**Hand-over note: six-axis arc welding robot arm**

The customer builds steel frames and pipework and is short of welders. They want a floor-standing six-axis arc welding robot, delivered with its wire feeder and torch. We expect to sell 1,000 a year.

**Work**
- Reach 1,437 mm from the waist axis to the wrist centre.
- Payload 6 kg including the torch, with its centre of mass up to 50 mm in front of the tool flange and 50 mm off its axis.
- Tables stand on three sides, so the arm must swing through at least 300°.
- A 90° swing, loaded and at full reach, in under 1 s.
- Repeatability ±0.1 mm.
- Weld round an 80 mm pipe in one pass, with an overlap.
- 350 A at 60% duty, 1.2 mm wire, shielding gas.

**Site**
- Existing pedestals have four M16 anchors on a 300 mm square.
- The hoist allows 200 kg for the arm with feeder and torch.
- The existing cabinet has six servo stages at 200 V, for 3,400 W of motors in all.
- Tools fit ISO 9409-1-50-4-M6.
- There is spatter, fume and grinding dust.

**What goes wrong today**
- Torch cables catch on clamps. Lines near the torch should stay close to the arm.
- Torches get knocked. The robot must notice before the force at the nozzle reaches 50 N.
- Stray welding current has ruined bearings. None may return through the arm.
- Loose arms have dropped at a power cut. Every axis must hold.
- Routine service must be possible with the arm on its pedestal.

**Maker**
A machine builder that buys castings and machines them. Its mills cannot cover a piece 750 mm long or more; such work goes on one long routing table.

# The design

**What loads each axis**

The worst static case is the arm stretched out level. With estimated link masses, the shoulder (J2) carries (18 × 0.3 + 20 × 0.6 + 11 × 1.0 + 3 × 1.3 + 6 × 1.5) × 9.81 ≈ 405 N m. The elbow (J3) carries about 130 N m.

At the wrist, the payload's centre lies 135 + 50 mm from the bend axis (J5) and 50 mm aside, so 192 mm away. That gives 6 × 9.81 × 0.192 = 11.3 N m, plus about 2 N m for the wrist itself. The roll axis (J4) also carries the forearm's one-sided weight, which acts at right angles to the payload's lever, so with the wrist bent square it sees an estimated 15 N m. The twist axis (J6) needs 6 × 9.81 × 0.05 = 2.9 N m.

**Link lengths and a one-sided arm**

The shoulder lies 160 mm out from the waist axis and the upper arm is 590 mm long. The wrist centre is 654 mm forward of the elbow and 210 mm above it, so 687 mm away: 160 + 590 + 687 = 1,437 mm.

The upper arm is a hollow beam on one side of the elbow. A fork would have to span 211 mm, from the elbow's ring face to the end of its motor cover, and carry a second cheek. The reducers' own bearings make that cheek unnecessary.

The elbow motor sits at the elbow. A parallel link would keep it at the shoulder, but that saves only 3.1 × 0.59 × 9.81 = 18 N m at J2 and limits how far the elbow folds.

**Getting current, gas and wire to the torch**

A torch cable hung outside the arm is simple, but it is the one that catches on clamps. Here welding current and gas pass through the hollow roll axis, along the forearm through a hoop, and into a swivel inside the wrist. The wire liner dislikes tight bends, so it arcs over the forearm and enters the swivel on its axis.

At the waist, six lines rise through a fixed tube with a 45 mm lined bore. Their diameters of 14, 14, 4, 11, 6 and 18 mm fill 44% of it. A slack loop under the base's deck takes the swing.

**A wrist with a hole through it**

The swivel body is 34 mm across, so J6 needs a 36 mm bore inside a 90 mm drum. The size 17 strain wave unit that suits J5 leaves only 19 mm, so J6 has a 6:1 hypoid pair round its hollow flange. Its drive comes by belt to a shaft through the J5 unit, then by spur gears in the wrist's cheek.

Both wrist motors sit 316 and 383 mm behind the wrist centre, where they load the shoulder and elbow less.

**Motors against loads**

The cabinet's 3,400 W is split 1,000, 1,300, 750, 150, 100 and 100 W from waist to twist. Rated output is motor torque × ratio × estimated efficiency:

- J1: 3.2 × 121 × 0.78 = 300 N m. On a level floor it works only against inertia and friction.
- J2: 6.2 × 121 × 0.8 = 600 N m, against 405.
- J3: 2.4 × 121 × 0.8 = 230 N m, against 130.
- J4: 0.48 × 69 × 0.67 = 22 N m, against about 15.
- J5: 0.32 × 70 × 0.68 = 15 N m, against 13.3.
- J6: 0.32 × 41.5 × 0.78 = 10 N m, against 2.9.

J1 to J3 use cycloidal reducers rated at 490, 784 and 245 N m. Acceleration peaks reach up to 2.5 times those ratings, which their maker must confirm for this duty. J4 and J6 run in crossed roller bearings of 80 × 120 and 60 × 76 mm; J5's unit has its own.

The arm is held to the J2 reducer by nine M10 screws on a 108 mm circle. At 38 kN each and a friction of 0.15 they hold 9 × 38 × 0.054 × 0.15 = 2.77 kN m, against a 1.7 kN m peak. The dowel only sets the angle; its hole is a radial slot, so that the pilot alone centres the arm.

**Iron below, aluminium above**

Base and turret are sand-cast grey iron, because their weight loads no gravity axis. Upper arm, elbow, forearm and wrist are cast A356, cored hollow. Iron would make those castings 2.7 times as heavy where J2 has to lift them.

The upper arm is 767 mm long, so it goes on the routing table, where both pilots are cut in one set-up. The four plastic covers are moulded in flame-retardant PC-ABS, which 1,000 sets a year justify; flat lids and brackets are laser-cut sheet. Moulded covers need draft and a clear way out of the mould, so their side openings run out to the rim where they can.

Lip seals and O-rings keep grease in the gear rooms; foam gaskets keep dust out of the forearm's belt tray and the connector box.

**When it hits something**

A bought shock sensor behind the torch trips at 30 N. J1 to J3 also have hard stops just outside the controlled range. Each is a steel pin with a thick shank in the casting and a thin neck. On J1 and J2 the neck is 18 mm thick and bends at 18³ / 6 × 750 MPa = 730 N m. At the 38 mm lever that is 19 kN, or 2.9 kN m about the waist, against the drive's 900 N m peak. The neck bends in a full-speed crash, and the pin is then replaced.

J2's rear stop acts at 75° back from upright. There the bending neck resists with 19 kN × 0.155 m = 2.9 kN m, less 0.4 kN m for the arm's weight. With the drive cut off, an estimated 331 J then carries the arm 331 / 2,500 = 0.13 rad, or 8°, further. With 2° for the squeezed buffer it halts at about 85°, above the plastic turret cover, which it would meet at 93°. A stop at 90° would let it run to about 100° and break the cover, and a new cover means drawing the conduit and the welding cable out of its closed holes.

**Keeping welding current out of the bearings**

The feeder frame is live, so it stands on a 6 mm phenolic plate and its screws pass through phenolic bushes. The torch is gripped in a phenolic holder, and the swivel has an insulating sheath.

**Assembly and service**

The turret, with the waist reducer already in it, is lowered onto the base. Harness, shoulder drive and upper arm follow. The elbow comes as a bench-built unit, then forearm, wrist, conduit, feeder and torch. The three belts lie under two screwed covers. Slotted motor plates release and tension them, with the arm still on its pedestal.

**Check against the brief**

- Reach 1,437 mm: met.
- Payload 6 kg: holds on estimated masses and efficiencies, but J5 has little reserve, 15 N m against 13.3. To be tested.
- Swing of 300°: met, 340°.
- 90° in 1 s: at an estimated 55 kg m² the waist needs 0.40 + 0.24 = 0.64 s. To be tested.
- Repeatability ±0.1 mm: to be tested.
- Pipe in one pass: met. The seam takes about 405° of twist and J6 has 800°.
- 200 kg: an estimated 176 kg; to be weighed.
- 200 V and 3,400 W: met, with nothing spare.
- 350 A at 60%: the bought welding socket, torch adapter and swivel are rated for 350 A; heating of the cables and the torch neck is to be tested. The contact tip is for 1.2 mm wire and a gas line runs to the torch; wire feed and gas flow are still to be proved.
- Anchors: met, with four 18 mm holes for M16 on a 300 mm square.
- Tool flange: met. Four M6 threads on a 50 mm circle, the 31.5 mm pilot bore, the 6 mm dowel and the rim fit the standard. The rim is 71 mm across where it covers the seal's lip, too wide for a tool that centres on it, so its front 8 mm are turned down to 63 mm.
- Spatter and dust: the gear rooms are sealed, but the turret, roll and motor covers have no gaskets, and the motor cover is open below for air; to be tested. If dust harms the belt or plugs there, the turret and roll covers need gaskets and the elbow motor, which needs the air, sealed plugs.
- Lines close to the arm: met for current and gas, whose cable is drawn up to about 45 mm above the roll axis, missed for the wire liner, which arcs up to 243 mm above the roll axis. A lower arc would bend the wire more tightly, so before release the customer must say whether this one clears the clamps. If not, a lower route has to be worked out and its wire feed tested.
- Knocks under 50 N: the sensor is rated to trip at 30 N; to be tested on the arm.
- No stray current: insulated at feeder, swivel and torch; to be tested.
- Holding at a power cut: every axis motor has a spring-applied brake; holding is to be tested.
- Routine service on the pedestal: met. Belts and grease plugs can be reached there.

Two weak spots remain. The conduit over the shoulder bends to about R50 at the forward end of J2, with no margin for its type. Before release its tightest bend must be worked out over J2's whole travel, and the loop lengthened if it falls below R50. J5's motor turns at 4,960 rpm at full speed, and J4's at 4,910, against their limit of 5,000. If either overshoots, its axis must be held below 425°/s. A lower route for the wire liner is not in the model, which still has the high arc.

design.py (build123d, millimetres) builds the pieces and their assembly, and ends with product, the parts list, where each made piece names the folder of its shop programs. Its other words: bodies: what moves as one, the first standing still; joins: how the copies of a body hold; joints: a tree, each at 0 in the pose drawn; couples: gears, screws, belts and cables; cables: drawn only; order: each copy with the way it comes from, and how far; show: about six seconds of the product at work; stands: false if it is held, hung or bolted down; mounted: what a wall, door or bench holds; carries: the load of its use; yearly: how many are made in a year; spec: the ratings, loads, sizes and flows of such a product; drives: what moves each axis; tools: tool points with their payload. Part 1 of 5:

FILE: design.py
"""Six-axis arc welding robot, 6 kg at 1437 mm, with hollow wrist, wire feeder and torch."""

import math
from functools import cache
from itertools import combinations, groupby
from typing import NamedTuple

from build123d import *


X, Y, Z = Vector(1, 0, 0), Vector(0, 1, 0), Vector(0, 0, 1)


def sin(angle):
    return math.sin(math.radians(angle))


def cos(angle):
    return math.cos(math.radians(angle))


def tan(angle):
    return math.tan(math.radians(angle))


def polar(radius, angle, about=(0, 0)):
    return about[0] + radius * cos(angle), about[1] + radius * sin(angle)


class Bolts(NamedTuple):
    """A bolt circle."""

    count: int
    circle: float
    size: int
    start: float = 0

    def spots(self, about=(0, 0)):
        return [polar(self.circle / 2, self.start + 360 * k / self.count, about) for k in range(self.count)]

    def on(self, place):
        return [place * Pos(spot) for spot in self.spots()]


class Motor(NamedTuple):
    """An AC servo motor: its flange bears on z = 0 and its shaft points up."""

    watts: int
    frame: float
    length: float
    flange: float
    pilot: float
    pilot_l: float
    shaft: float
    shaft_l: float
    key: float
    bolts: Bolts
    grams: int


class Reducer(NamedTuple):
    """A reducer with its own output bearing: the case's flange bears on z = 0 and the output looks up."""

    name: str
    ratio: float
    flange_d: float
    flange: float
    body_d: float
    back: float
    front: float
    out_d: float
    out_z: float
    bore: float
    case_bolts: Bolts
    out_bolts: Bolts
    dowel: Bolts


class Gear(NamedTuple):
    module: float
    teeth: int
    width: float

    @property
    def pitch_r(self):
        return self.module * self.teeth / 2

    @property
    def tip_d(self):
        return self.module * (self.teeth + 2)


class Ring(NamedTuple):
    """A bearing or a shaft seal."""

    bore: float
    outside: float
    width: float


class ORing(NamedTuple):
    """Squeezed by 20%, it fills three quarters of its groove."""

    bore: float
    cord: float

    @property
    def gland(self):
        return 0.8 * self.cord

    @property
    def room(self):
        return 1.3 * self.cord

    @property
    def outside(self):
        return self.bore + 2 * self.cord


class Stop(NamedTuple):
    """A hard stop: a thick shank, sunk by socket in the casting, and a thin neck that stands out by height, with a urethane buffer on its end."""

    shank: float
    socket: float
    neck: float
    height: float
    buffer: float
    buffer_l: float


class Pulley(NamedTuple):
    """An HTD 3M pulley with two flanges and two set screws. A motor's has a hub."""

    teeth: int
    bore: float
    belt: float
    screw: tuple
    hub: float = 0

    @property
    def width(self):
        return self.belt + 3


# ---------------------------------------------------------------- axes and pose
SHOULDER = (160, 430)  # J2: out from J1, above the floor
ARM_L = 590  # J2 to J3
ROLL_Z = 210  # J3 to J4
FORE_L = 654  # J3 to the wrist centre, along J4
FLANGE_Z = -135  # wrist centre to the tool flange
WAIST_POSE, SHOULDER_POSE, ELBOW_POSE, BEND_POSE, TWIST_POSE = 90, -56, 57.5, 88.5, -75

UPPER = Location((SHOULDER[0], 0, SHOULDER[1]), (0, SHOULDER_POSE, 0))
ELBOW = UPPER * Location((0, 0, ARM_L), (0, ELBOW_POSE, 0))
FORE = ELBOW * Pos(0, 0, ROLL_Z)
WRIST = FORE * Location((FORE_L, 0, 0), (0, BEND_POSE - 90, 0))
TOOL = WRIST * Rot(0, 0, TWIST_POSE)

# ---------------------------------------------------------------- shop sizes
DRAFT = 1.2
SHUT_OFF = 3.5  # lean of the faces on which a mould's halves close
COVER_R = 1.5  # inside corners of the moulded covers
STOCK = 2.5  # on machined faces of castings
PLAY = 0.04  # off the shaft of a pilot
NIP = 0.01  # interference of a ball bearing's seats, M7 and k5; half of it on the smallest shafts
CLAMP_GAP = 0.5  # left under a ring that clamps a bearing; the narrowest bearing in the deepest seat leaves 0.28
SHIM, SHIM_SEAT = 1, 0.4  # picked at assembly, from 0.8 to 1.2; it centres on what stands out of a bearing's seat
LEAD = 0.5  # lead-in chamfer
EDGE_BREAK = 0.3  # round the milled faces of the large castings; it is cut, but not drawn
BACKLASH = 0.04  # per module
CABLE_NIP = 1  # saddles, clips and glands squeeze what they hold by this much
ZERO_PIN = 6  # at an axis's zero, this gauge pin lies in a notch of each link; J6 takes a stepped one
PITCH = {3: 0.5, 4: 0.7, 5: 0.8, 6: 1, 8: 1.25, 10: 1.5, 12: 1.75}
CORE = {3: 2.5, 4: 3.3, 5: 4.2, 6: 5, 8: 6.8, 10: 8.5, 12: 10.2}
CLEAR = {3: 3.4, 4: 4.5, 5: 5.5, 6: 6.6, 8: 9, 10: 11}
CAP_HEAD = {3: 5.5, 4: 7, 5: 8.5, 6: 10, 8: 13, 10: 16, 12: 18}  # ISO 4762
HEX_KEY = {3: 2.5, 4: 3, 5: 4, 6: 5, 8: 6, 10: 8, 12: 10}
WASHER = {4: Ring(4.3, 9, 0.8), 6: Ring(6.4, 12, 1.6), 8: Ring(8.4, 16, 1.6), 10: Ring(10.5, 20, 2)}  # ISO 7089
DOWEL_L = {3: 8, 4: 10, 6: 12, 8: 20}  # ISO 2338
DOWEL_SLACK = 0.5  # each way, along a dowel's slot

# ---------------------------------------------------------------- drives
WAIST_MOTOR = Motor(1000, 100, 165, 10, 95, 3, 19, 55, 6, Bolts(4, 115, 8, 45), 5100)
SHOULDER_MOTOR = Motor(1300, 130, 156, 12, 110, 6, 22, 55, 6, Bolts(4, 145, 8, 45), 8200)
ELBOW_MOTOR = Motor(750, 80, 125, 8, 70, 3, 16, 35, 5, Bolts(4, 90, 5, 45), 3100)
ROLL_MOTOR = Motor(150, 40, 132, 6, 30, 2.5, 8, 25, 0, Bolts(2, 46, 4, 45), 800)
WRIST_MOTOR = ROLL_MOTOR._replace(watts=100, length=120, grams=680)
WAIST_UNIT = Reducer("hollow cycloidal reducer 50C, 32.54 to 1, 490 N m", 32.54, 222, 22, 182, 18, 44, 160, 52, 57, Bolts(12, 204, 8, 25), Bolts(9, 130, 10), Bolts(1, 130, 8, 60))
SHOULDER_UNIT = Reducer("cycloidal reducer 80N, 121 to 1, 784 N m", 121, 189, 20, 160, 24, 30, 140, 42, 36, Bolts(12, 175, 8, 15), Bolts(9, 108, 10), Bolts(1, 108, 8, 60))
ELBOW_UNIT = Reducer("cycloidal reducer 25N, 121 to 1, 245 N m", 121, 133, 14, 112, 32, 24, 94, 34, 27, Bolts(12, 123, 5, 15), Bolts(9, 70, 8), Bolts(1, 70, 8, 60))
BEND_UNIT = Reducer("strain wave reducer, hollow size 17, 50 to 1, 16 N m", 50, 84, 7, 64, 28.5, 17, 54, 20, 24.2, Bolts(12, 74, 3, 15), Bolts(12, 40, 3, 15), Bolts(1, 46, 3))
WAIST_WHEEL, WAIST_PINION = Gear(2, 78, 16), Gear(2, 21, 20)
CROSS_GEAR, IDLER_GEAR, TWIST_GEAR = Gear(0.7, 17, 7.5), Gear(0.7, 71, 7), Gear(0.7, 56, 7)
ROLL_RATIO, ROLL_OFFSET = 33, 20  # hypoid sets
TWIST_RATIO, TWIST_OFFSET, TWIST_SPIRAL, TWIST_FACE = 6, 3, 50, (50, 67)  # 9 to 54 teeth; the pinion's spiral angle, and the ring's toothed face
LARGE_T, PULLEY_SEAT_D, HUB_L, PULLEY_RIM = 42, 6, 7.5, 1
ROLL_DRIVER, ROLL_DRIVEN = Pulley(20, ROLL_MOTOR.shaft, 9, (3, 3), 15), Pulley(LARGE_T, PULLEY_SEAT_D, 9, (4, 5))
TWIST_DRIVER, TWIST_DRIVEN = ROLL_DRIVER._replace(belt=6), ROLL_DRIVEN._replace(belt=6)
BEND_DRIVER, PULLEY_W = Pulley(30, WRIST_MOTOR.shaft, 6, (4, 5), 20), TWIST_DRIVEN.width
BELT_PITCH, BELT_LAND, BELT_BACK = 3, 0.38, 0.8
GROOVE_D, GROOVE_DEPTH = 2, 1.3
ROLL_BELT, BEND_BELT, TWIST_BELT = 333, 753, 870
SLEEVE_BEARING, PINION_BEARING, SMALL_BEARING, IDLER_BEARING = Ring(70, 90, 10), Ring(10, 30, 9), Ring(8, 16, 5), Ring(8, 19, 6)
ROLL_BEARING, TWIST_BEARING = Ring(80, 120, 16), Ring(60, 76, 8)
TUBE_SEAL, SHOULDER_SEAL, ELBOW_SEAL = Ring(56, 72, 7), Ring(35, 50, 8), Ring(26, 40, 7)
ROLL_FRONT_SEAL, ROLL_REAR_SEAL = Ring(90, 110, 8), Ring(50, 65, 8)
TWIST_TOP_SEAL, TWIST_FOOT_SEAL = Ring(42, 52, 4), Ring(65, 75, 5)
PINION_SEAL, CROSS_SEAL = Ring(10, 22, 7), Ring(8, 14, 4)
TUBE_RING, WAIST_MOTOR_RING, CARRIER_RING, DRAIN_RING = ORing(54, 2), ORing(90, 2.5), ORing(45, 2.5), ORing(8, 2)
ROLL_RING, ROLL_CARTRIDGE_RING = ORing(120, 2), ORing(36, 1)
TWIST_RING, TWIST_CARTRIDGE_RING, NECK_RING, FITTING_RING = ORing(74, 1), ORing(42, 1), ORing(16, 1.5), ORing(29, 1.5)
# hard stops: the neck holds a stalled drive. In a crash at full speed it bends before its socket yields, and the pin is renewed:
# at 730 N m and 19 kN, by 33 degrees for J1's 425 J and 30 for J2's 331 J and the arm's weight, with 110 MPa at the socket's mouth; at 216 N m, by 15 degrees for J3's 58 J, with 130 MPa
MAIN_STOP, SMALL_STOP = Stop(30, 50, 18, 58, 26, 20), Stop(20, 40, 12, 25, 24, 20)
STOP_ROOT = 4  # the neck flares into the shank over this length
STOP_FLOOR = 6  # metal under a socket

# ---------------------------------------------------------------- base
DRUM_D, BASE_H, BASE_WALL = 364, 198, 10
FOOT, FOOT_H = 380, 22
ANCHOR_SQUARE, ANCHOR_D = 300, 18  # for four M16 anchors
BULGE_X, BULGE_W, BULGE_H = 208, 146, 184
PORT_Y, PORT_W, PORT_H = 195, 204, 152  # face for the connector box
BASE_DECK, DRAINS = (78, 96), Bolts(4, 256, 6, 45)
WAIST_SEAT_Z = 150
CARRIER_Z = WAIST_SEAT_Z - WAIST_UNIT.out_z
TUBE_BOLTS, TUBE_BORE, TUBE_FOOT, TUBE_L, TUBE_FLANGE = Bolts(4, 72, 4, 45), 50, 58, 144, 4
WAIST_STOP_R, WAIST_STOP_ANGLE, WAIST_STOP_Z, PILLAR_R = 150, 73, 138, 33  # inside the drum
WAIST_DRAIN_X, WAIST_DRAIN_Z, WAIST_DRAIN_D = -70, 90, 6  # grease way under the reducer
BOND_AT = polar(194, -15)  # bolt for the cell's bonding lead
BOX_W, BOX_DEEP, BOX_Z, BOX_WALL = 154, 70, (25, 145), 5  # connector box, inside its mouth
BOX_FLANGE, BOX_GASKET_T, BOX_GAP, BOX_LAND = 6, 3, 2, 6  # the screw lugs stop the foam's squeeze at a third
BOX_SCREWS = [(x, z) for x in (-91, 91) for z in (40, 130)]
POWER_PORT, SIGNAL_PORT, WELD_PORT, GAS_PORT = (46, 60), (-46, 60), (0, 50), (0, 100)
BASE_EARTH_AT, BOX_EARTH_AT = (-8, 85), (46, 124)
BOARD, BOARD_AT, STANDOFF_H = (70, 40), (-30, 114), 8
BOARD_HOLES, BOARD_PLUGS = [(x, y) for x in (-31, 31) for y in (-16, 16)], [(21, 8), (0, -10)]
BATTERY_AT, BATTERY_HOLES = (42, 114), [(-24, 0), (24, 0)]

# ---------------------------------------------------------------- turret
SKIRT_Z, DECK_Z, DECK_T = 200, 222, 12
TURRET_PARTING = 214
WALL_Y = (-77, -18)  # shoulder wall
RING_R = 104
SHOULDER_SEAT_Y, SHOULDER_MOTOR_Y = -48, 1
WAIST_MOTOR_ANGLE, WAIST_MOTOR_Z = 110, 230
WAIST_MOTOR_XY = polar(WAIST_WHEEL.pitch_r + WAIST_PINION.pitch_r, WAIST_MOTOR_ANGLE)
WHEEL_Z, WHEEL_BOLTS, SLEEVE_BEARING_Z = 180, Bolts(6, 88, 5), 199
LEDGE_Z = 352
EYES = [(-19, -59, LEDGE_Z), (58, 149, DECK_Z + 8), (-140, 60, DECK_Z + 8)]  # round the centre of mass, with the arm folded back
STRIKER_W, STRIKER_R = 21, 168  # the rib under the deck that meets the waist stop
STOP_HATCH, STOP_HATCH_D = polar(WAIST_STOP_R, -137), 40  # under the cover; a bent waist stop is drawn out here
ANVIL_X, ANVIL_Z, LANDING = -6, 460, (202, 282, 26)  # the shoulder's stop lands on a pad behind the wall, and on its front edge, which leans by this angle
STOP_RELIEF = 15  # both fall away toward the arm, so that the neck has room to bend
CABLE_BOX = [(-66, -195, 8), (172, -195, 8), (172, -78, 8), (-172, -78, 8), (-172, -110, 8)]  # plan of the turret cover
CABLE_BOX_TOP, CABLE_BOX_EAVE, COVER_WALL = 298, 287, 3
ARCH_WINDOW = [(-36, 215, 0), (72, 215, 0), (66, CABLE_BOX_TOP - 8, 6), (-30, CABLE_BOX_TOP - 8, 6)]  # the cover is open to the arch
FACET = Location((120, -158, CABLE_BOX_TOP), (0, 27, 0))  # the cover's front slope
POST_X, POST_SCREW_Z, TIE_AT, TIE_POST_H = (-50, 154), (10, 34), (8, -152), 20
JUNCTION_AT, JUNCTION_HOLES, TURRET_EARTH_AT = (-12, -156), [(-38, 0), (38, 0)], (-76, -122)
WELD_CABLE_AT, CLIP_X, CLIP_DROP = (-165, 238), 187, 20
LOBE_X, LOBE_Y, LOBE, LOBE_FEET = (177, 206), -151.5, (197, 264, 20), [(184, -182), (199, -182)]  # the plate that carries the welding cable's clip; the arm swings past behind it
STAY_X, STAY_T, STAY_DEPTH, STAY_SCREWS = (104, 165), 3, 24, [(112, -112), (157, -112)]  # the bracket that holds the conduit's end under the cover
# the trunks lie in a split rubber bush under a saddle at each end of the waist's twisting length: x, y and diameter of each
TRUNKS = [(-11, 10, 14), (-14, -5, 14), (0, -4, 4), (14, -7, 11), (2, -17, 6), (7, 11, 18)]
TURRET_TRUNKS = [(*spot, trunk[2]) for spot, trunk in zip([(7, 7), (-9, 5.5), (-7, -10), (4, -8.5), (13.5, -3.5)], TRUNKS)]
BASE_BUSH_D, TURRET_BUSH_D, TRUNK_BUSH_L = 50, 38, 20
BASE_CLAMP_AT, TURRET_CLAMP_AT = (-26, 114, 56), (-8, -110, 90)  # place and heading

# ---------------------------------------------------------------- upper arm: z runs from J2 to J3
ARM_Y, ARM_PARTING, ARM_WALL = -80, -87, 8
HUB_Y, HEAD_Y, HEAD_R = -118, -126, 75
# z, back edge, front edge, outer face
ARM_ROWS = [(-35, -80, 80, -104), (10, -97, 84, -118), (55, -102, 70, -135), (100, -108, 52, -146), (145, -114, 35, -148), (190, -117, 22, -148),
            (235, -119, 14, -148), (280, -118, 10, -148), (325, -115, 9, -148), (370, -111, 13, -148), (415, -106, 22, -148), (460, -101, 34, -148),
            (505, -94, 50, -145), (550, -84, 62, -135), (595, -69, 64, -119), (640, -42, 42, -104)]
ARM_WINDOWS, ARM_WINDOW_D = [(-48, 205), (-53, 305), (-44, 400)], 52
ARM_STOP, ARM_STOP_BOSS = (4, 155), (60, 48)
ARM_PIPS = [(17, 165), (17, 440)]
SHOULDER_CAP_D, ELBOW_CAP_D, CAP_T = 132, 96, 2
SHOULDER_CAP_BOLTS, ELBOW_CAP_BOLTS = Bolts(3, 118, 4, 20), Bolts(3, 84, 4, 20)
# conduit brackets: z out of the arm, x toward the clamp
BRACKET_Y = -150
BRACKETS = [Location(Plane((x, BRACKET_Y, z), x_dir=(sin(lean), 0, cos(lean)), z_dir=-Y)) for x, z, lean in ((-42, 190, 170), (-37, 406, 13))]
BRACKET_SCREWS = [(x, y) for x in (-24, 16) for y in (-31, 31)]
BRACKET_T, TONGUE_X, TONGUE_ANGLE, SADDLE_X, SADDLE_SPAN = 2.5, 32, 34, 86, 48
CONDUIT_D, WELD_CABLE_D = 32, 18

# ---------------------------------------------------------------- elbow: J3 is the y axis, x runs forward
ELBOW_SIDE = [(-147, -71, 12), (20, -71, 45), (125, 58, 16), (125, 266, 12), (72, 266, 12), (72, 187, 30), (-12, 80, 25), (-147, 80, 12)]
ELBOW_Y, ELBOW_WALL = (-68, 60), 7
ELBOW_RING_Y, ELBOW_SEAT_Y, ELBOW_MOTOR_Y = -78, -52, 2
NOTCH_X, NOTCH_Z = 51, 47  # room for the elbow motor
BARREL_D, BARREL_X = 156, 185
ROLL_BEARING_X, RETAINER_D, RETAINER_T, RETAINER_BOLTS = 134, 146, 14, Bolts(8, 135, 5, 22.5)
RETAINER_X = ROLL_BEARING_X + ROLL_BEARING.width
ROLL_CHAMBER_X, SPINDLE_X, SPINDLE_BORE = 84, (70, 191), 42
LINER_COLLAR = 4  # the spindle liner's collar lies in a recess of the spindle's nose, where the forearm shuts it in
LINER_END_X, LINER_SEAT_X, LINER_SEAT_D = SPINDLE_X[0] - 4, SPINDLE_X[1] - LINER_COLLAR - 0.3, SPINDLE_BORE + 5.5
ROLL_GEAR_BOLTS, FORE_BOLTS, FORE_DOWEL = Bolts(8, 63, 4), Bolts(6, 60, 6), (0, 34)
ROLL_PINION, ROLL_BELT_ANGLE, ROLL_PAD_Y, ROLL_PULLEY_Y = (100, ROLL_Z + ROLL_OFFSET), 260, 80, 98
ROLL_COVER = [(66, 96, 20), (107, 96, 20), (100, 229, 33), (72, 128, 26)]
ROLL_COVER_Y, ROLL_COVER_SCREWS = 116, [(61, 146), (118, 172)]
ROLL_SINK, ROLL_ZERO_Y = 3, 79.5  # recess for the cartridge's flange; top of the pads on barrel and collar
FRONT_X, REAR_X = 123, -145
GAUGE_PAD, GAUGE_PAD_Y, SIDE_BOSSES = (171, 18, 68), -77.5, [(73, 166), (33, 108)]  # the barrel's pad: x, width and height
MOTOR_COVER, MOTOR_COVER_Y, MOTOR_COVER_FOOT, MOTOR_COVER_EARS = 55, 133, -36, [(65, 32), (-22, 64)]  # half its width; it is open below, for the air
PLUG_NOTCH = [(ELBOW_Y[1], -16, 0), (MOTOR_COVER_Y - 8, -12, 3), (MOTOR_COVER_Y - 8, 12, 3), (ELBOW_Y[1], 16, 0)]  # in the motor cover
FRONT_WINDOW, FRONT_WALL = (-52, 30, 76, 110, 8), 6
HOOD_Y, HOOD_Z, HOOD_FLANGE, HOOD_WALL, HOOD_SCREWS = (-66, 52), (60, 129), 7, 5, [(y, z) for y in (-4, 44) for z in (69, 117)]
HOOD_SLOPE_Y, EAR_X, EAR_Y, BROW = (-11, -36), 168, -111, (160, 122.5)  # the hood rises to an ear for the conduit, and a brow runs along its top
HOOD_RECESS, HOOD_PORT_D = (102, 60), 32  # for the gasket, and for the conduit elbow's spigot
FITTING_AT, FITTING_DROP, FITTING_HOLES = (-90, 93), 22, [(0, -24), (0, 24)]
REAR_SCREWS = [(y, z) for y in (-50, 42) for z in (-56, 65)]
REAR_PORTS = [(-32, 32), (8, 48)]
LAMP_AT, ELBOW_STOP, ELBOW_PAD_Y = (-111, 45), (108, 47), ELBOW_RING_Y + 1
MOTOR_PORT, ELBOW_FIXTURE = (-80, 25), [polar(63, angle) for angle in (0, 90, 180)]
SLOPE_PORT, LEAD_WAY = Location((22, -25, 123), (0, -52, 0)), 22
WRIST_LEADS, ELBOW_LEADS = [(0, 4, 6), (0, -4, 6)], [(3, 4, 7), (-5, 1, 5), (1, -5, 6)]  # x, y and diameter in a grommet
FEEDER = Location((-150, 0, 115), (0, -22, 0))
FEEDER_PAD_Z, FEEDER_FEET = 82, [(x, 45) for x in (-118, -80, -42)]
FEEDER_SCREWS = [(x, y) for x in (30, 120) for y in (-48, -18)]
FEEDER_WEB_Y, FEEDER_BRACKET_T, INSULATOR_T = 12, 5, 6
FEEDER_BUSH, FEEDER_BUSH_FLANGE, FEEDER_HOLE = Ring(6.2, 9, 9), Ring(6.2, 16, 3), 9.2  # through the bracket and into the insulator
WIRE_Y, WIRE_Z = -25, 112  # the wire's line through the feeder

# ---------------------------------------------------------------- forearm: J4 is the x axis
TIP_R = 43
FORE_SIDE = [(250, -36, 18), (322, -36, 18), (366, -25, -24), (FORE_L, 0, TIP_R), (372, 35, 60), (248, 77, 18)]
FORE_RIM_Y, FORE_PARTING, FORE_COVER_Y, FORE_WALL = -109, -73, -135, 6
FORE_LEDGE = 2  # the cover stands back from the rim
FORE_LOBE, FORE_LOBE_DROP = [(205, -80, 9), (400, -80, 9), (400, 8, 9), (205, 42, 9)], 4  # this part of the cover lies lower
FORE_COVER_HOLE = 5  # for M4, with room for the moulding's shrinkage
GASKET_T, GASKET_GAP, GASKET_COLLAR = 1.5, 1, 7.5  # collars on the cover stop the foam's squeeze at a third
BEND_SEAT_Y = -74
FORE_INNER = [(384, -38), (595, BEND_SEAT_Y + STOCK)]  # the inner face tapers to the tip
MOTOR_BOX = [(231, 31, 10), (379, 31, 10), (379, 94, 10), (231, 94, 17)]
MOTOR_BOX_Y = 58
COLLAR_D, COLLAR_X = 152, (187, 240)
COLLAR_FLOOR_X, COLLAR_BORE, COLLAR_SEAT_D = 213, SPINDLE_BORE + 3, 74  # the spindle screws' washers bear on this machined floor
# cover screws, and the way in which each one's notch opens
FORE_SCREWS = [(241, -42, 215), (368, 6, 270), (537, -18, 262), (690, 0, 0), (549, 56, 80), (384, 86, 85), (239, 83, 145)]
WRIST_MOTOR_Z, BEND_PLATE_Y, TWIST_PLATE_Y = 63, -93, -103
PLATE_T, PLATE_SLOTS = 6, [(-13, -33), (13, -33)]
BEND_PULLEY_Y, TWIST_PULLEY_Y, PULLEY_BOLTS = -109.5, -119.5, Bolts(6, 25.5, 3)
HOOP_X, HOOP_Y, HOOP_BAR, HOOP_SCREWS = 498, -52, 10, [(516, -6), (516, 50)]
FORE_PORT, FORE_FIXTURE, FORE_JUNCTION = (470, 8), [(330, 2), (565, 14)], (-52, 289, -14)
BEND_ZERO_R, TWIST_ZERO_R, TIP_PAD_ANGLE = 45.5, 48, 20

# ---------------------------------------------------------------- wrist: J5 is the y axis, J6 the z axis
CHEEK_Y, CHEEK_R, CHEEK_FOOT_R = (-56, -30), 37, 31
GEAR_FLOOR_Y, GEAR_Y = -46, -45
IDLER_PILOT, IDLER_PIN_H, IDLER_SPACER = 3, 10.5, Ring(8.1, 12, 2)  # the idler's pin, under and over that floor, and the ring under its bearing
TRAIN_L = CROSS_GEAR.pitch_r + 2 * IDLER_GEAR.pitch_r + TWIST_GEAR.pitch_r
TRAIN_ANGLE = -math.degrees(math.acos(TWIST_OFFSET / TRAIN_L))
IDLER, TWIST_PINION = polar(CROSS_GEAR.pitch_r + IDLER_GEAR.pitch_r, TRAIN_ANGLE), polar(TRAIN_L, TRAIN_ANGLE)
CHEEK_SCREWS = [(-22, 22), (22, 22), (-24, -53), (28, -53)]
SIGHT_AT, SIGHT_D = (14, -40), 12  # a plugged hole in the cover, to look at the gears' grease
WRIST_D, WRIST_Z = 90, (-62, -109)
TWIST_BEARING_Z = -98  # its upper face
TWIST_CHAMBER_Z = -67.5
TWIST_RETAINER_T, TWIST_RETAINER_BOLTS = 7, Bolts(6, 83, 3)
CARTRIDGE_D, CARTRIDGE_SPIGOT, CARTRIDGE_FLANGE_D = 36, 42, 56
CARTRIDGE_L, CARTRIDGE_SPAN, CARTRIDGE_FLANGE, CARTRIDGE_BOLTS = 44, 41, (9, 15), Bolts(4, 49, 3, 45)  # span: over both bearings
FLANGE_D, FLANGE_BORE, FLANGE_MOUTH, TWIST_GEAR_BOLTS = 71, 36, 29, Bolts(4, 51, 4, 22.5)
FLANGE_PILOT, FLANGE_RECESS, FLANGE_RIM, FLANGE_BOLTS, DOWEL = 31.5, 6, (63, 8), Bolts(4, 50, 6, 45), (25, 0)  # ISO 9409-1-50-4-M6; the rim's diameter and length

# ---------------------------------------------------------------- torch
MOUNT_T, SENSOR_BOLTS, SENSOR_TURN, SENSOR_PILOT = 12, Bolts(4, 56, 5, 45), 25, 36
SENSOR_Z, SENSOR_L, SENSOR_NOSE = FLANGE_Z - MOUNT_T, 86, 40
HOLDER_Z, HOLDER_D, HOLDER_L = -211, 62, 117
HOLDER_SCREWS = [(11, 135), (11, 225), (52, 0)]  # below the holder's top, and round it
BLOCK_Z, BLOCK_D, BLOCK_L = -246, 36, 57
SLIT_Z, SLIT_W, PINCH_Z, PINCH_X, PINCH_SEAT, NECK_KEY = -281, 1, -296, 13, 6, 3  # the neck's clamp and key
GRIP_Z, GRIP_X, GRIP_SEAT, GRIP_SLIT = (38, 52), -25, 8.5, 1.5  # the holder is slit along its back, and two screws draw it shut on the block
BLOCK_KEY, BLOCK_KEY_AT = 4, (0, -13)  # a dowel in the block's foot
SWIVEL_Z, SWIVEL_EARS, SWIVEL_TERMINAL_Y = -52, [(-33, 0), (33, 0)], 14
NECK_Z, NECK_D, NECK_WALL, NECK_RUN, NECK_R, NECK_ANGLE = -271, 16, 3, (139, 12), 80, 22
NECK_SLEEVE_D = 18
NECK_END = Pos(NECK_R, 0, NECK_Z - NECK_RUN[0]) * Rot(0, -NECK_ANGLE, 0) * Pos(-NECK_R, 0, -NECK_RUN[1]) * Rot(180, 0, 0)
TIP_HOLDER_L, TIP_L, NOZZLE_D, NOZZLE_L = 42, 28, 20, 68


# ================================================================ sketches and features
def at(way, level, a=0, b=0, turn=0):
    """A place that looks along way, at level on that axis and at (a, b) on the other two."""
    origin = (level, a, b) if way.X else (a, level, b) if way.Y else (a, b, level)
    return Location(Plane(origin, x_dir=Y if way.X else X, z_dir=way)) * Rot(0, 0, turn)


def spots(way, level, points):
    return [at(way, level, *point[:2]) for point in points]


def up(place, height):
    return place * Pos(0, 0, height)


def over(place):
    return place * Rot(180, 0, 0)


def sketch_plane(axis, level):
    return Plane.YZ.offset(level) if axis.X else Plane.XZ.offset(-level) if axis.Y else Plane.XY.offset(level)


def corners(points):
    """The circles that round the corners (a, b, radius) of an anticlockwise polygon."""
    circles = []
    for before, (a, b, radius), after in zip(points[-1:] + points, points, points[1:] + points[:1]):
        corner = Vector(a, b)
        back, on = (Vector(*before[:2]) - corner).normalized(), (Vector(*after[:2]) - corner).normalized()
        centre = corner + (back + on) * (radius / abs(on.cross(back).Z))
        circles.append((centre.X, centre.Y, math.copysign(radius, on.cross(back).Z)))
    return circles


def oblong(a0, a1, b0, b1, radius=0):
    return corners([(a0, b0, radius), (a1, b0, radius), (a1, b1, radius), (a0, b1, radius)])


def outline(circles, inset=0):
    """A sketch of tangents and arcs, anticlockwise round circles (a, b, radius); a negative radius is a hollow."""
    rounds = [(Vector(a, b), radius - inset) for a, b, radius in circles]
    with BuildSketch() as sketch:
        if len(rounds) == 1:
            with Locations(rounds[0][0]):
                Circle(rounds[0][1])
        else:
            pairs = list(zip(rounds, rounds[1:] + rounds[:1]))
            normals = [(q - p).normalized().rotate(Axis.Z, -math.degrees(math.acos((r - s) / (q - p).length))) for (p, r), (q, s) in pairs]
            with BuildLine():
                for ((p, r), (q, s)), normal, following in zip(pairs, normals, normals[1:] + normals[:1]):
                    Line(p + normal * r, q + normal * s)
                    if s:
                        TangentArc(q + normal * s, q + following * s, tangent=Z.cross(normal))
            make_face()
    return sketch.sketch


def slab(circles, axis, start, end, draft=0, edge=0, inset=0):
    """An outline drawn out along an axis; it narrows by draft, and edge rounds its far end."""
    with BuildPart() as solid:
        foot, top = sketch_plane(axis, start), sketch_plane(axis, end)
        if draft:
            loft([foot * outline(circles, inset), top * outline(circles, inset + abs(end - start) * tan(draft))], ruled=True)
        else:
            extrude(foot * outline(circles, inset), end - start, dir=axis)
        if edge:
            fillet(solid.edges().group_by(Axis((0, 0, 0), axis * (end - start)))[-1], edge)
    return solid.part


def spun(profile, place=Location()):
    """A solid of revolution about the z of place, from points (diameter, z) or (diameter, z, corner radius)."""
    points = [(p[0] / 2, p[1], p[2] if len(p) > 2 else 0) for p in profile]
    if sum(p[0] * q[1] - p[1] * q[0] for p, q in zip(points, points[1:] + points[:1])) < 0:
        points.reverse()
    with BuildPart() as solid:
        revolve(place * (Plane.XZ * outline(corners(points))), Axis(place))
    return solid.part


def rod(d, start, end, place=Location(), bore=0):
    return spun([(bore, start), (d, start), (d, end), (bore, end)], place)


def boss(d, height, place, edge=0):
    """A drafted round pad, d across at its top."""
    return spun([(0, 0), (d + 2 * height * tan(2), 0), (d, height, edge), (0, height)], place)


def cut_away(*solids):
    add(list(solids), mode=Mode.SUBTRACT)


def creases(faces):
    """The edges at which two of these faces meet at an angle."""
    shared = [(edge, first, second) for first, second in combinations(faces, 2) for edge in first.edges() if edge in second.edges()]
    return [edge for edge, first, second in shared if first.normal_at(edge @ 0.5).get_angle(second.normal_at(edge @ 0.5)) > 5]


class Cut(NamedTuple):
    """A machined feature, sunk by depth from each of its places. core: the hole that is there before."""

    name: str
    kind: str  # face, back face, pocket, bore, seat, counterbore, drill, ream, tap, slit, slot
    places: list
    size: float | tuple
    depth: float
    core: float = 0
    through: bool = False


def faced(name, places, size, core=0, stock=STOCK + 1.5, kind="face"):
    """A round or oblong face that is finished at its places."""
    return Cut(name, kind, [up(place, stock) for place in places], size, stock, core)


def tapped(name, places, size, depth=None, through=False):
    return Cut(name, "tap", places, size, depth or 2.5 * size, through=through)


def drilled(name, places, size, depth):
    return Cut(name, "drill", places, size, depth, through=True)


def sunk(name, places, size, head, depth):
    """Counterbored holes for cap screws."""
    return [drilled(name, places, CLEAR[size], depth), Cut(name + " heads", "counterbore", places, CAP_HEAD[size] + (1 if size > 3 else 0.5), head)]


def grease_way(name, places, size, depth, through=True):
    """A long hole with a thread at its mouth."""
    return [Cut(name, "drill", places, CORE[size], depth, through=through), Cut(name, "tap", places, size, 1.5 * size, CORE[size])]


def dowel_hole(places, size, tight=False):
    return Cut("dowel", "ream", places, size + (-0.02 if tight else 0.02), DOWEL_L[size] / 2 + 1)


def dowel_slot(output, dowel):
    """The pilot centres a reducer's output and the dowel only clocks it, so its slot runs along the radius."""
    hole = dowel_hole([over(place * Rot(0, 0, dowel.start)) for place in dowel.on(output)], dowel.size)
    return hole._replace(name="dowel slot", kind="slot")


def zero_notch(place, depth=10):
    return Cut("zero notch", "counterbore", [place], ZERO_PIN, depth)


def stop_socket(place, stop, face):
    return [faced("stop seat", [place], face, kind="bore"), Cut("stop pin", "seat", [place], stop.shank, stop.socket)]


def stepped(place, steps):
    """Bores in line, each (name, kind, diameter, depth of its floor under place, cored diameter)."""
    tops = [0] + [step[3] for step in steps]
    return [Cut(name, kind, [up(place, -top)], d, floor - top, core) for (name, kind, d, floor, core), top in zip(steps, tops)]


POCKET_R = 10


def drill_depth(cut):
    """A blind thread's core hole runs on for the tap's lead."""
    return cut.depth + (0 if cut.through else 2.5 * PITCH[cut.size])


def cutter(cut):
    d, depth = cut.size, cut.depth
    if isinstance(d, tuple):
        return slab(oblong(-d[0] / 2, d[0] / 2, -d[1] / 2, d[1] / 2, POCKET_R), Z, 0, -depth)
    if cut.kind == "slit":  # from its root, along x and out of the piece
        return slab(oblong(0, d, -d / 2, d / 2), Z, 0, -depth)
    if cut.kind == "slot":
        return slab([(x, 0, d / 2) for x in (-DOWEL_SLACK, DOWEL_SLACK)], Z, 0, -depth)
    if cut.kind == "seat":
        return spun([(0, 0), (d + 2 * LEAD, 0), (d, -LEAD), (d, -depth), (0, -depth)])
    if cut.kind == "drill" and not cut.through:
        return spun([(0, 0), (d, 0), (d, -depth), (0, -depth - 0.3 * d)])
    if cut.kind == "tap" and not cut.through:
        return spun([(0, 0.02), (d, 0.02), (d, -depth), (CORE[d], -depth), (CORE[d], -drill_depth(cut)), (0, -drill_depth(cut) - CORE[d] / 2 * tan(20))])
    return rod(d, 0, -depth)


def machine(cuts):
    """Cuts the features from the part that is being built, side by side."""
    for _, batch in groupby(cuts, lambda cut: cut.places[0].z_axis.direction):
        cut_away(*[place * tool for cut in batch for tool in [cutter(cut)] for place in cut.places])


def machined(blank, cores, cuts):
    with BuildPart() as piece:
        add(blank)
        if cores:
            cut_away(*cores)
        machine(cuts)
    return piece.part


def pitch_r(teeth):
    return teeth * BELT_PITCH / (2 * math.pi)


def belt_span(length, small):
    """The distance between the pulleys of a belt that runs from a small pulley to a large one."""
    free = length - BELT_PITCH * (small + LARGE_T) / 2
    return (free + math.sqrt(free**2 - 8 * (pitch_r(LARGE_T) - pitch_r(small)) ** 2)) / 4


def wrist_motor_x(length, small):
    return FORE_L - math.sqrt(belt_span(length, small) ** 2 - WRIST_MOTOR_Z**2)


# where the drives sit, each in the frame of the link that carries it
WAIST_SEAT = at(-Z, WAIST_SEAT_Z)
SHOULDER_SEAT = at(-Y, SHOULDER_SEAT_Y, *SHOULDER)
ELBOW_SEAT = at(-Y, ELBOW_SEAT_Y)
BEND_SEAT = at(Y, BEND_SEAT_Y, FORE_L)
WAIST_MOTOR_SEAT = at(-Z, WAIST_MOTOR_Z, *WAIST_MOTOR_XY)
SHOULDER_MOTOR_SEAT = at(-Y, SHOULDER_MOTOR_Y, *SHOULDER, turn=180)
ELBOW_MOTOR_SEAT = at(-Y, ELBOW_MOTOR_Y, turn=180)
ROLL_MOTOR_XZ = polar(belt_span(ROLL_BELT, ROLL_DRIVER.teeth), ROLL_BELT_ANGLE, ROLL_PINION)
ROLL_PLATE = at(Y, ROLL_PAD_Y, *ROLL_MOTOR_XZ, turn=90)
BEND_PLATE = at(-Y, BEND_PLATE_Y, wrist_motor_x(BEND_BELT, BEND_DRIVER.teeth), WRIST_MOTOR_Z)
TWIST_PLATE = at(-Y, TWIST_PLATE_Y, wrist_motor_x(TWIST_BELT, TWIST_DRIVER.teeth), WRIST_MOTOR_Z)
ROLL_CARTRIDGE = at(-Y, ROLL_PAD_Y - ROLL_SINK + CARTRIDGE_FLANGE[1], *ROLL_PINION)
TWIST_CARTRIDGE = at(-Y, CHEEK_Y[0] + CARTRIDGE_FLANGE[0], *TWIST_PINION)
WAIST_BUFFER = at(Z, WAIST_STOP_Z, *polar(WAIST_STOP_R, WAIST_STOP_ANGLE))
STOP_REACH = MAIN_STOP.height - MAIN_STOP.buffer_l  # from the socket's mouth to where the blow comes
WAIST_STRIKER = at(Z, WAIST_STOP_Z + STOP_REACH, turn=WAIST_STOP_ANGLE + WAIST_POSE - 180)
ARM_BUFFER = at(Y, ARM_Y - 1, *ARM_STOP)
ELBOW_BUFFER = at(-Y, ELBOW_PAD_Y, *ELBOW_STOP)
ROLL_GEAR_X, TWIST_GEAR_Z = ROLL_BEARING_X - SHIM, TWIST_BEARING_Z + SHIM


def on(place, points):
    return [place * Pos(point) for point in points]


def saddle_holes(d):
    return [(0, side * max(SADDLE_SPAN, d + 14) / 2) for side in (-1, 1)]


# ================================================================ base
BOARD_SEAT, BATTERY_SEAT, BASE_EARTH = spots(Y, PORT_Y, [BOARD_AT, BATTERY_AT, BASE_EARTH_AT])
BOND_SEAT, WAIST_DRAIN = at(Z, BULGE_H, *BOND_AT), at(Z, CARRIER_Z, WAIST_DRAIN_X)
BASE_ROOF = BASE_DECK[0] + 4
BASE_CLAMP = over(at(Z, BASE_ROOF, *BASE_CLAMP_AT))
WAIST_OUTLET = at(-X, -DRUM_D / 2 - (BASE_H + STOCK - BASE_DECK[0]) * tan(DRAFT), 0, WAIST_DRAIN_Z)


@cache
def base_blank():
    top, flare = BASE_H + STOCK, 2 * (BASE_H + 2 * STOCK) * tan(DRAFT)
    with BuildPart() as base:
        add(slab(oblong(-FOOT / 2, FOOT / 2, -FOOT / 2, FOOT / 2, 36), Z, -STOCK, FOOT_H, DRAFT, 3))
        add(spun([(0, -STOCK), (DRUM_D + flare, -STOCK), (DRUM_D, top), (0, top)]))
        add(slab(oblong(120, BULGE_X, -BULGE_W / 2, BULGE_W / 2, 12), Z, -STOCK, BULGE_H + 1, DRAFT, 2))
        add(slab(oblong(-PORT_W / 2, PORT_W / 2, 110, PORT_Y + 6, 8), Z, -STOCK, PORT_H, DRAFT, 3))
        split(bisect_by=sketch_plane(Y, PORT_Y), keep=Keep.TOP)  # a core forms the port's face
        well = DRUM_D - 2 * BASE_WALL
        cut_away(spun([(0, CARRIER_Z + 4), (182, CARRIER_Z + 4), (196, BASE_DECK[1], 5), (well - 8, BASE_DECK[1], 10), (well, top + 1), (0, top + 1)]))
        pillar = [(*polar(well / 2 + 2, WAIST_STOP_ANGLE + side), 5) for side in (-28, -14, 0, 14, 28)] + [(*polar(WAIST_STOP_R, WAIST_STOP_ANGLE), PILLAR_R)]
        add(slab(pillar, Z, BASE_DECK[1] - 1, WAIST_STOP_Z + 2, DRAFT))  # carries the waist stop
        add(slab(oblong(-well / 2 - 3, -86, -11, 11, 2), Z, BASE_DECK[1] - 1, CARRIER_Z + 2, 10))  # rib over the grease way
    return base.part


@cache
def base_core():
    """The cable room under the deck, with its window to the connector box."""
    with BuildPart() as core:
        add(spun([(0, -STOCK), (320, -STOCK), (320, 16), (348, 26, 6), (348, BASE_ROOF, 10), (170, BASE_ROOF, 5), (156, BASE_DECK[0] - STOCK), (0, BASE_DECK[0] - STOCK)]))
        add(slab(oblong(-58, 58, 30, 76, 12), Y, 140, PORT_Y + 25))
    return core.part


BASE_CUTS = [
    faced("foot", [at(-Z, 0, 8, 5)], (FOOT + 34, FOOT + 30)),
    faced("locating edge", [at(-Z, FOOT_H + 1, -FOOT / 2 - 10)], (22, FOOT), kind="pocket", stock=FOOT_H + 2),
    faced("deck underside", [at(-Z, BASE_DECK[0])], 166, stock=STOCK + 0.5),
    Cut("tube way", "bore", [at(-Z, BASE_DECK[0])], TUBE_FOOT - 4, 25),
    Cut("tube lead-in", "seat", [at(-Z, BASE_DECK[0])], TUBE_FOOT + 1, 3, TUBE_FOOT - 4),
    drilled("anchor holes", [at(-Z, 0, x * ANCHOR_SQUARE / 2, y * ANCHOR_SQUARE / 2) for x in (-1, 1) for y in (-1, 1)], ANCHOR_D, FOOT_H),
    drilled("carrier screws", WAIST_UNIT.out_bolts.on(at(-Z, BASE_DECK[0])), CLEAR[10], 25),
    tapped("tube screws", TUBE_BOLTS.on(at(-Z, BASE_DECK[0])), 4),
    tapped("saddle screws", on(BASE_CLAMP, saddle_holes(BASE_BUSH_D)), 4, 9),
    faced("rim", [at(Z, BASE_H)], DRUM_D + 4, DRUM_D - 26),
    Cut("carrier seat", "seat", [at(Z, CARRIER_Z + 4)], WAIST_UNIT.out_d, 4, 50),
    Cut("tube seat", "seat", [at(Z, CARRIER_Z)], TUBE_FOOT, CARRIER_Z - BASE_DECK[0] - 2, 50),
    dowel_slot(at(-Z, CARRIER_Z), WAIST_UNIT.dowel),
    Cut("drain O-ring", "counterbore", [WAIST_DRAIN], DRAIN_RING.outside, DRAIN_RING.gland),
    drilled("grease drain", [WAIST_DRAIN], WAIST_DRAIN_D, CARRIER_Z - WAIST_DRAIN_Z),
    Cut("stop seat", "counterbore", [up(WAIST_BUFFER, 3)], 34, 3),
    Cut("stop pin", "counterbore", [WAIST_BUFFER], MAIN_STOP.shank - 0.5, MAIN_STOP.socket),
    Cut("stop pin", "seat", [WAIST_BUFFER], MAIN_STOP.shank, MAIN_STOP.socket, MAIN_STOP.shank - 0.5),
    zero_notch(at(Z, BASE_H, *polar(DRUM_D / 2 + 0.3, -WAIST_POSE))),
    faced("bonding seat", [BOND_SEAT], 20, kind="bore", stock=2),
    tapped("bonding bolt", [BOND_SEAT], 8),
]
BASE_HOLES = [
    drilled("drains", DRAINS.on(at(Z, BASE_DECK[1] + 1)), CLEAR[DRAINS.size], 17),
    tapped("box screws", spots(Y, PORT_Y, BOX_SCREWS), 5),
    tapped("board and battery", on(BOARD_SEAT, BOARD_HOLES) + on(BATTERY_SEAT, BATTERY_HOLES), 3),
    tapped("earth screw", [BASE_EARTH], 5),
    *grease_way("grease outlet", [WAIST_OUTLET], 10, round(WAIST_DRAIN_X - WAIST_OUTLET.position.X), False),
]


def make_base():
    return machined(base_blank(), [base_core()], BASE_CUTS + BASE_HOLES)


BOX_MOUTH, BOX_Y = oblong(-BOX_W / 2, BOX_W / 2, *BOX_Z, 6), PORT_Y + BOX_DEEP
BOX_RIM = oblong(-98, 98, BOX_Z[0] - BOX_LAND, BOX_Z[1] + BOX_LAND, 6)


def box_port(spot):
    return at(Y, BOX_Y, *spot)


@cache
def connector_box_blank():
    with BuildPart() as box:
        add(slab(BOX_RIM, Y, PORT_Y - 2, PORT_Y + BOX_GAP + BOX_FLANGE, 2))
        add(slab(BOX_MOUTH, Y, PORT_Y - 2, BOX_Y + 2, DRAFT, 5, -BOX_WALL))
    return box.part


def connector_box_core():
    return slab(BOX_MOUTH, Y, PORT_Y - 2, BOX_Y - BOX_WALL, DRAFT, 2)


BOX_CUTS = [
    faced("lugs", [at(-Y, PORT_Y, 0, sum(BOX_Z) / 2)], (200, 146), stock=2.5),
    faced("gasket face", [at(-Y, PORT_Y + BOX_GAP, 0, sum(BOX_Z) / 2)], (BOX_W + 2 * BOX_LAND + 1, 160), kind="pocket", stock=BOX_GAP),
    faced("edge where the gate was", [at(-Y, PORT_Y + BOX_GAP + BOX_FLANGE + 1, 0, BOX_Z[0] - BOX_LAND - 10.5)], (90, 22), kind="pocket", stock=10),
    drilled("screws", spots(-Y, PORT_Y, BOX_SCREWS), CLEAR[5], BOX_GAP + BOX_FLANGE),
    faced("panel", [box_port((0, sum(BOX_Z) / 2))], (170, 140), stock=2.5),
    *[Cut("sockets", "bore", [box_port(spot)], d, BOX_WALL + 1) for spot, d in ((POWER_PORT, 40.5), (SIGNAL_PORT, 32.5), (WELD_PORT, 22.5))],
    *[drilled("gas union and earth screw", [box_port(spot)], d, BOX_WALL) for spot, d in ((GAS_PORT, 16.5), (BOX_EARTH_AT, CLEAR[5]))],
]


def make_connector_box():
    return machined(connector_box_blank(), [connector_box_core()], BOX_CUTS)


def make_box_gasket():
    """Self-adhesive closed-cell foam, at its free thickness."""
    with BuildPart() as gasket:
        with BuildSketch():
            add(outline(BOX_MOUTH, -BOX_LAND))
            add(outline(BOX_MOUTH), mode=Mode.SUBTRACT)
        extrude(amount=BOX_GASKET_T)
    return gasket.part


# ================================================================ turret
COVER_FRONT = Pos(0, CABLE_BOX[0][1], DECK_Z) * Rot(90 - DRAFT, 0, 0)  # the cover's outer face
COVER_SCREWS = [COVER_FRONT * Pos(x, z) for x in POST_X for z in POST_SCREW_Z]
CONDUIT_PORT, TURRET_CLAMP = FACET * Pos(30, 0), at(Z, DECK_Z, *TURRET_CLAMP_AT)
STAY_CLAMP = CONDUIT_PORT * at(-Y, CONDUIT_D / 2, 0, -STAY_DEPTH, 90)
LOBE_SCREW = at(-Y, LOBE_Y - STAY_T, CLIP_X, WELD_CABLE_AT[1] + CLIP_DROP)
WELD_CABLE_PORT = Pos(CABLE_BOX[1][0], WELD_CABLE_AT[0], DECK_Z) * Rot(0, 90 - DRAFT, 0) * Pos(DECK_Z - WELD_CABLE_AT[1], 0)
JUNCTION_SEAT = at(Z, DECK_Z, *JUNCTION_AT)
TURRET_EARTH = at(Z, DECK_Z, *TURRET_EARTH_AT)
WAIST_GREASE, SHOULDER_GREASE = at(Z, DECK_Z, -66, 14), at(Y, SHOULDER_MOTOR_Y, *polar(73, 90, SHOULDER))  # inlets; each outlet lies beyond the gearing
SHOULDER_FLOOR = SHOULDER_MOTOR_Y - SHOULDER_SEAT_Y - SHOULDER_UNIT.back - 2

ANVIL_Y, LANDING_SEAT = ARM_BUFFER.position.Y + STOP_REACH, Location((LANDING[0], 0, LANDING[1]), (0, LANDING[2], 0))
MOTOR_WAY, MOTOR_WAY_D = at(-Y, WALL_Y[0], 51, 268), 25  # the motor leads pass the shoulder wall here
MOTOR_LEADS = [(-4, 4, 9), (5, 5, 6), (4, -4, 9), (-5, -5, 6)]
# z, and the corners of the buttress under the shoulder motor
BUTTRESS = [(TURRET_PARTING + 1, [(64, -28), (166, -28), (166, 62), (122, 126), (64, 126)]),
            (285, [(68, -28), (197, -28), (192, 48), (150, 110), (68, 110)]),
            (355, [(88, -28), (230, -28), (226, 26), (190, 78), (88, 78)])]


def buttress(inset=0):
    with BuildPart() as solid:
        lifts = (inset, 0, -inset)
        loft([Plane.XY.offset(z + lift) * outline(corners([(x, y, 20 if y > 0 else 9) for x, y in plan]), inset) for (z, plan), lift in zip(BUTTRESS, lifts)])
    return solid.part


@cache
def shoulder_wall():
    with BuildPart() as wall:
        foot = TURRET_PARTING + 1
        add(slab([(-40, foot, 0), (170, foot, 0), (*SHOULDER, RING_R), (-10, LEDGE_Z + 9, -8), (-32, LEDGE_Z - 7, 8)], Y, *WALL_Y))
        fillet([e for face in wall.faces().filter_by(Axis.Y) for e in face.edges() if e.center().Z > foot + 1], 4)
        add(slab(corners([(-38, 330, 8), (60, 330, 8), (70, 440, 8), (-38, 404, 12)]), Y, -20, -34, edge=4))  # fin behind the lifting eye, which turns past it
        add(slab(corners([(ANVIL_X + 8, LEDGE_Z + 2, 3), (62, LEDGE_Z + 2, 3), (62, ANVIL_Z, 3), (ANVIL_X, ANVIL_Z, 3), (ANVIL_X, ANVIL_Z - 18, 3), (ANVIL_X + 11, ANVIL_Z - 32, 8)]), Y, -22, ANVIL_Y, edge=2))
        add(spun([(0, 21), (188, 21), (176, -STOCK), (0, -STOCK)], SHOULDER_MOTOR_SEAT))
        add(slab(oblong(146, 174, 520, 543, 4), Y, -22, -62, edge=3))  # lug for the zeroing gauge
        add(buttress())
        add(spun([(0, foot), (76, foot), (76, CABLE_BOX_TOP, 22), (0, CABLE_BOX_TOP)]))  # hood over the waist bore
        cut_away(LANDING_SEAT * slab(corners([(-STOP_RELIEF, WALL_Y[0] - 1, 0), (9, WALL_Y[0] - 1, 0), (9, ANVIL_Y, 0), (0, ANVIL_Y, 0)]), Z, -14, 14))
    return wall.part


@cache
def turret_deck():
    under, lean = DECK_Z - DECK_T, 1.4
    with BuildPart() as deck:
        add(spun([(0, DECK_Z), (DRUM_D - lean, DECK_Z, 4), (DRUM_D, TURRET_PARTING), (DRUM_D - lean, SKIRT_Z), (346, SKIRT_Z), (342, under, 4), (232, under, 6),
                  (228, WAIST_SEAT_Z - STOCK), (174, WAIST_SEAT_Z - STOCK), (156, SLEEVE_BEARING_Z - STOCK, 4), (0, SLEEVE_BEARING_Z - STOCK)]))
        with BuildPart() as shelf:  # under the cable cover
            add(slab(corners(CABLE_BOX), Z, TURRET_PARTING, DECK_Z, 3, inset=-1))
            add(slab(corners(CABLE_BOX), Z, TURRET_PARTING, under - 2, 3, inset=-1))
            cut_away(rod(DRUM_D - 8, SKIRT_Z, TURRET_PARTING + 2))
        x, y = WAIST_MOTOR_XY
        add(slab(oblong(x - 52, x + 52, y - 52, y + 52, 10), Z, under + 1, WAIST_MOTOR_Z + STOCK, 3))
        add(boss(66, 46, at(-Z, under + 1, x, y), 5))  # round the pinion
        half, root, top = STRIKER_W / 2, MAIN_STOP.buffer_l + 3, under + 1 - WAIST_STRIKER.position.Z
        rib = [(half, 0, 2), (half + root * tan(DRAFT), root, 6), (half + top - root, top, 0)]
        add(WAIST_STRIKER * (slab(corners(rib + [(-y, z, r) for y, z, r in rib[::-1]]), X, 105, STRIKER_R + 2) & slab(oblong(100, STRIKER_R + 1, -40, 40, 3), Z, top, 0, DRAFT)))
        add([boss(30, 12, at(Z, z - 11, x, y)) for x, y, z in EYES[1:]])
        add([slab(oblong(160, LOBE_X[1] + 2, CABLE_BOX[0][1] + 3, LOBE_Y, 5), Z, TURRET_PARTING, z, 3) for z in (DECK_Z, under - 2)])  # ledge for the clip's plate
        for x in POST_X:  # posts for the cover's screws
            front = CABLE_BOX[0][1] + COVER_WALL
            add(slab(oblong(x - 9, x + 9, front, front + 17, 4), Z, DECK_Z, DECK_Z + POST_SCREW_Z[1] + 7, DRAFT))
    return deck.part


@cache
def turret_blank():
    with BuildPart() as turret:
        add(turret_deck())
        add(shoulder_wall())
    return turret.part


@cache
def turret_cores():
    face, web = WALL_Y[0] - 5, WALL_Y[1] - 12
    with BuildPart() as arch:  # the cables' way from the waist bore to the cover
        add(spun([(0, DECK_Z), (62, DECK_Z), (62, CABLE_BOX_TOP - 7, 16), (0, CABLE_BOX_TOP - 7)]))
        add(slab(corners([(-27, DECK_Z, 0), (27, DECK_Z, 0), (27, CABLE_BOX_TOP - 9, 16), (-27, CABLE_BOX_TOP - 9, 16)]), Y, 0, face))
    with BuildPart() as hollow:
        add(buttress(8))
        split(bisect_by=sketch_plane(Y, WALL_Y[1]), keep=Keep.BOTTOM)
        add(slab([(30, 262, 15), (46, 262, 15)], X, 55, 215))
    return [arch.part, hollow.part,
            slab(corners([(-18, 307, 6), (56, 307, 6), (56, 384, 6), (30, 384, 6)]), Y, face, web, DRAFT, 4),  # pockets between the ribs
            slab(corners([(68, 234, 8), (152, 234, 8), (194, 322, 8), (135, 320, 40), (68, 362, 8)]), Y, face, web, DRAFT, 4),
            spun([(0, 40), (185, 40), (185, STOCK), (154, STOCK), (154, -27), (0, -27)], SHOULDER_SEAT)]


def motor_face(place, motor, seal, wall):
    """Pilot, seal seat and threads for a motor on a reducer's axis."""
    pilot = motor.pilot_l + 1
    return [*stepped(over(place), [("motor pilot", "seat", motor.pilot, pilot, 0), ("seal seat", "seat", seal.outside, pilot + seal.width, 0), ("input way", "bore", seal.bore + 6, wall, 0)]),
            tapped("motor screws", motor.bolts.on(over(place)), motor.bolts.size, 2 * motor.bolts.size)]


TURRET_CUTS = [
    faced("case face", [WAIST_SEAT], 232, 168),
    *stepped(WAIST_SEAT, [("case pilot", "seat", WAIST_UNIT.body_d, WAIST_UNIT.back + 2, 128), ("wheel room", "bore", 168, SLEEVE_BEARING_Z - WAIST_SEAT_Z, 124)]),
    faced("wheel room roof", [at(-Z, SLEEVE_BEARING_Z)], 130, kind="bore"),
    *stepped(at(-Z, SLEEVE_BEARING_Z), [("bearing seat", "seat", SLEEVE_BEARING.outside - NIP, SLEEVE_BEARING.width, 0), ("relief", "bore", 84, SLEEVE_BEARING.width + 1, 0),
                                        ("seal seat", "seat", TUBE_SEAL.outside, SLEEVE_BEARING.width + 1 + TUBE_SEAL.width, 0), ("tube way", "bore", 60, 24, 0)]),
    tapped("case screws", WAIST_UNIT.case_bolts.on(WAIST_SEAT), 8, 16),
    Cut("stop hatch", "bore", [at(-Z, DECK_Z - DECK_T - 2, *STOP_HATCH)], STOP_HATCH_D, DECK_T + 3),
    zero_notch(at(-Z, SKIRT_Z, DRUM_D / 2 + 0.3)),
    faced("waist motor pad", [over(WAIST_MOTOR_SEAT)], (108, 108), kind="pocket"),
    *stepped(over(WAIST_MOTOR_SEAT), [("waist motor pilot", "seat", WAIST_MOTOR.pilot, WAIST_MOTOR.pilot_l + WAIST_MOTOR_RING.gland, 0), ("pinion room", "bore", 52, 57, 0)]),
    tapped("waist motor screws", WAIST_MOTOR.bolts.on(over(WAIST_MOTOR_SEAT)), 8, 13),
    faced("eye seats", [Pos(eye) for eye in EYES], 27, kind="bore", stock=3),
    tapped("lifting eyes", [Pos(EYES[0])], 10, 20),
    tapped("lifting eyes", [Pos(eye) for eye in EYES[1:]], 10, 21, through=True),
    *stepped(at(-Y, WALL_Y[0], *SHOULDER), [("flange room", "bore", SHOULDER_UNIT.flange_d + 2, SHOULDER_SEAT_Y - WALL_Y[0], 150),
                                            ("shoulder pilot", "seat", SHOULDER_UNIT.body_d, SHOULDER_SEAT_Y - WALL_Y[0] + SHOULDER_UNIT.back + 2, 150)]),
    faced("shoulder floor", [up(SHOULDER_SEAT, -SHOULDER_UNIT.back - 2)], 152, kind="bore"),
    tapped("shoulder case screws", SHOULDER_UNIT.case_bolts.on(SHOULDER_SEAT), 8, 18),
    drilled("motor lead way", [MOTOR_WAY], MOTOR_WAY_D, 60),
    zero_notch(at(-Y, WALL_Y[0], *polar(RING_R, 0, SHOULDER)), 14),
    faced("shelf edge, where the gate was", [at(-Y, CABLE_BOX[0][1] - 0.5, 74, TURRET_PARTING)], (212, 24), kind="pocket", stock=12),
    faced("shoulder motor pad", [at(Y, SHOULDER_MOTOR_Y, SHOULDER[0], SHOULDER[1] + 10)], (184, 164), kind="pocket"),
    *motor_face(SHOULDER_MOTOR_SEAT, SHOULDER_MOTOR, SHOULDER_SEAL, SHOULDER_FLOOR + 1),
    tapped("grease inlet", [SHOULDER_GREASE], 6, SHOULDER_FLOOR + 1, through=True),
]
TURRET_HOLES = [
    tapped("junction screws", on(JUNCTION_SEAT, JUNCTION_HOLES), 4, DECK_T + 1, through=True),
    tapped("grease inlet", [WAIST_GREASE], 6, 26, through=True),
    tapped("cover screws", [up(place, -COVER_WALL) for place in COVER_SCREWS], 4),
    tapped("earth screw", [TURRET_EARTH], 5, DECK_T + 1, through=True),
    tapped("saddle screws", on(TURRET_CLAMP, saddle_holes(TURRET_BUSH_D)), 4),
    tapped("stay and plate screws", spots(Z, DECK_Z, STAY_SCREWS + LOBE_FEET), 5, DECK_T + 3, through=True),
]


def make_turret():
    return machined(turret_blank(), turret_cores(), TURRET_CUTS + TURRET_HOLES)


def cable_box(inset=0):
    """The turret cover's outside, or with inset the room in it."""
    (x, y, _), (far_x, far_y, _) = CABLE_BOX[0], CABLE_BOX[-1]
    eaves = [Pos(x, y, CABLE_BOX_EAVE) * Rot(0, 0, turn) * Rot(slope, 0, 0) for turn, slope in ((0, 20), (math.degrees(math.atan2(y - far_y, x - far_x)), 30))]
    with BuildPart() as box:
        add(slab(corners(CABLE_BOX), Z, DECK_Z, CABLE_BOX_TOP - inset, DRAFT, inset=inset))
        for facet in (*eaves, FACET):
            split(bisect_by=Plane(up(facet, -inset)), keep=Keep.BOTTOM)
        fillet(creases(box.faces().sort_by(Axis.Z)[1:]), COVER_R + COVER_WALL - inset)
    return box.part


def arch_window():
    return slab(corners(ARCH_WINDOW), Y, -90, -70)


@cache
def turret_cover_moulding():
    with BuildPart() as cover:
        add(cable_box())
        cut_away(cable_box(COVER_WALL), arch_window())
    return cover.part
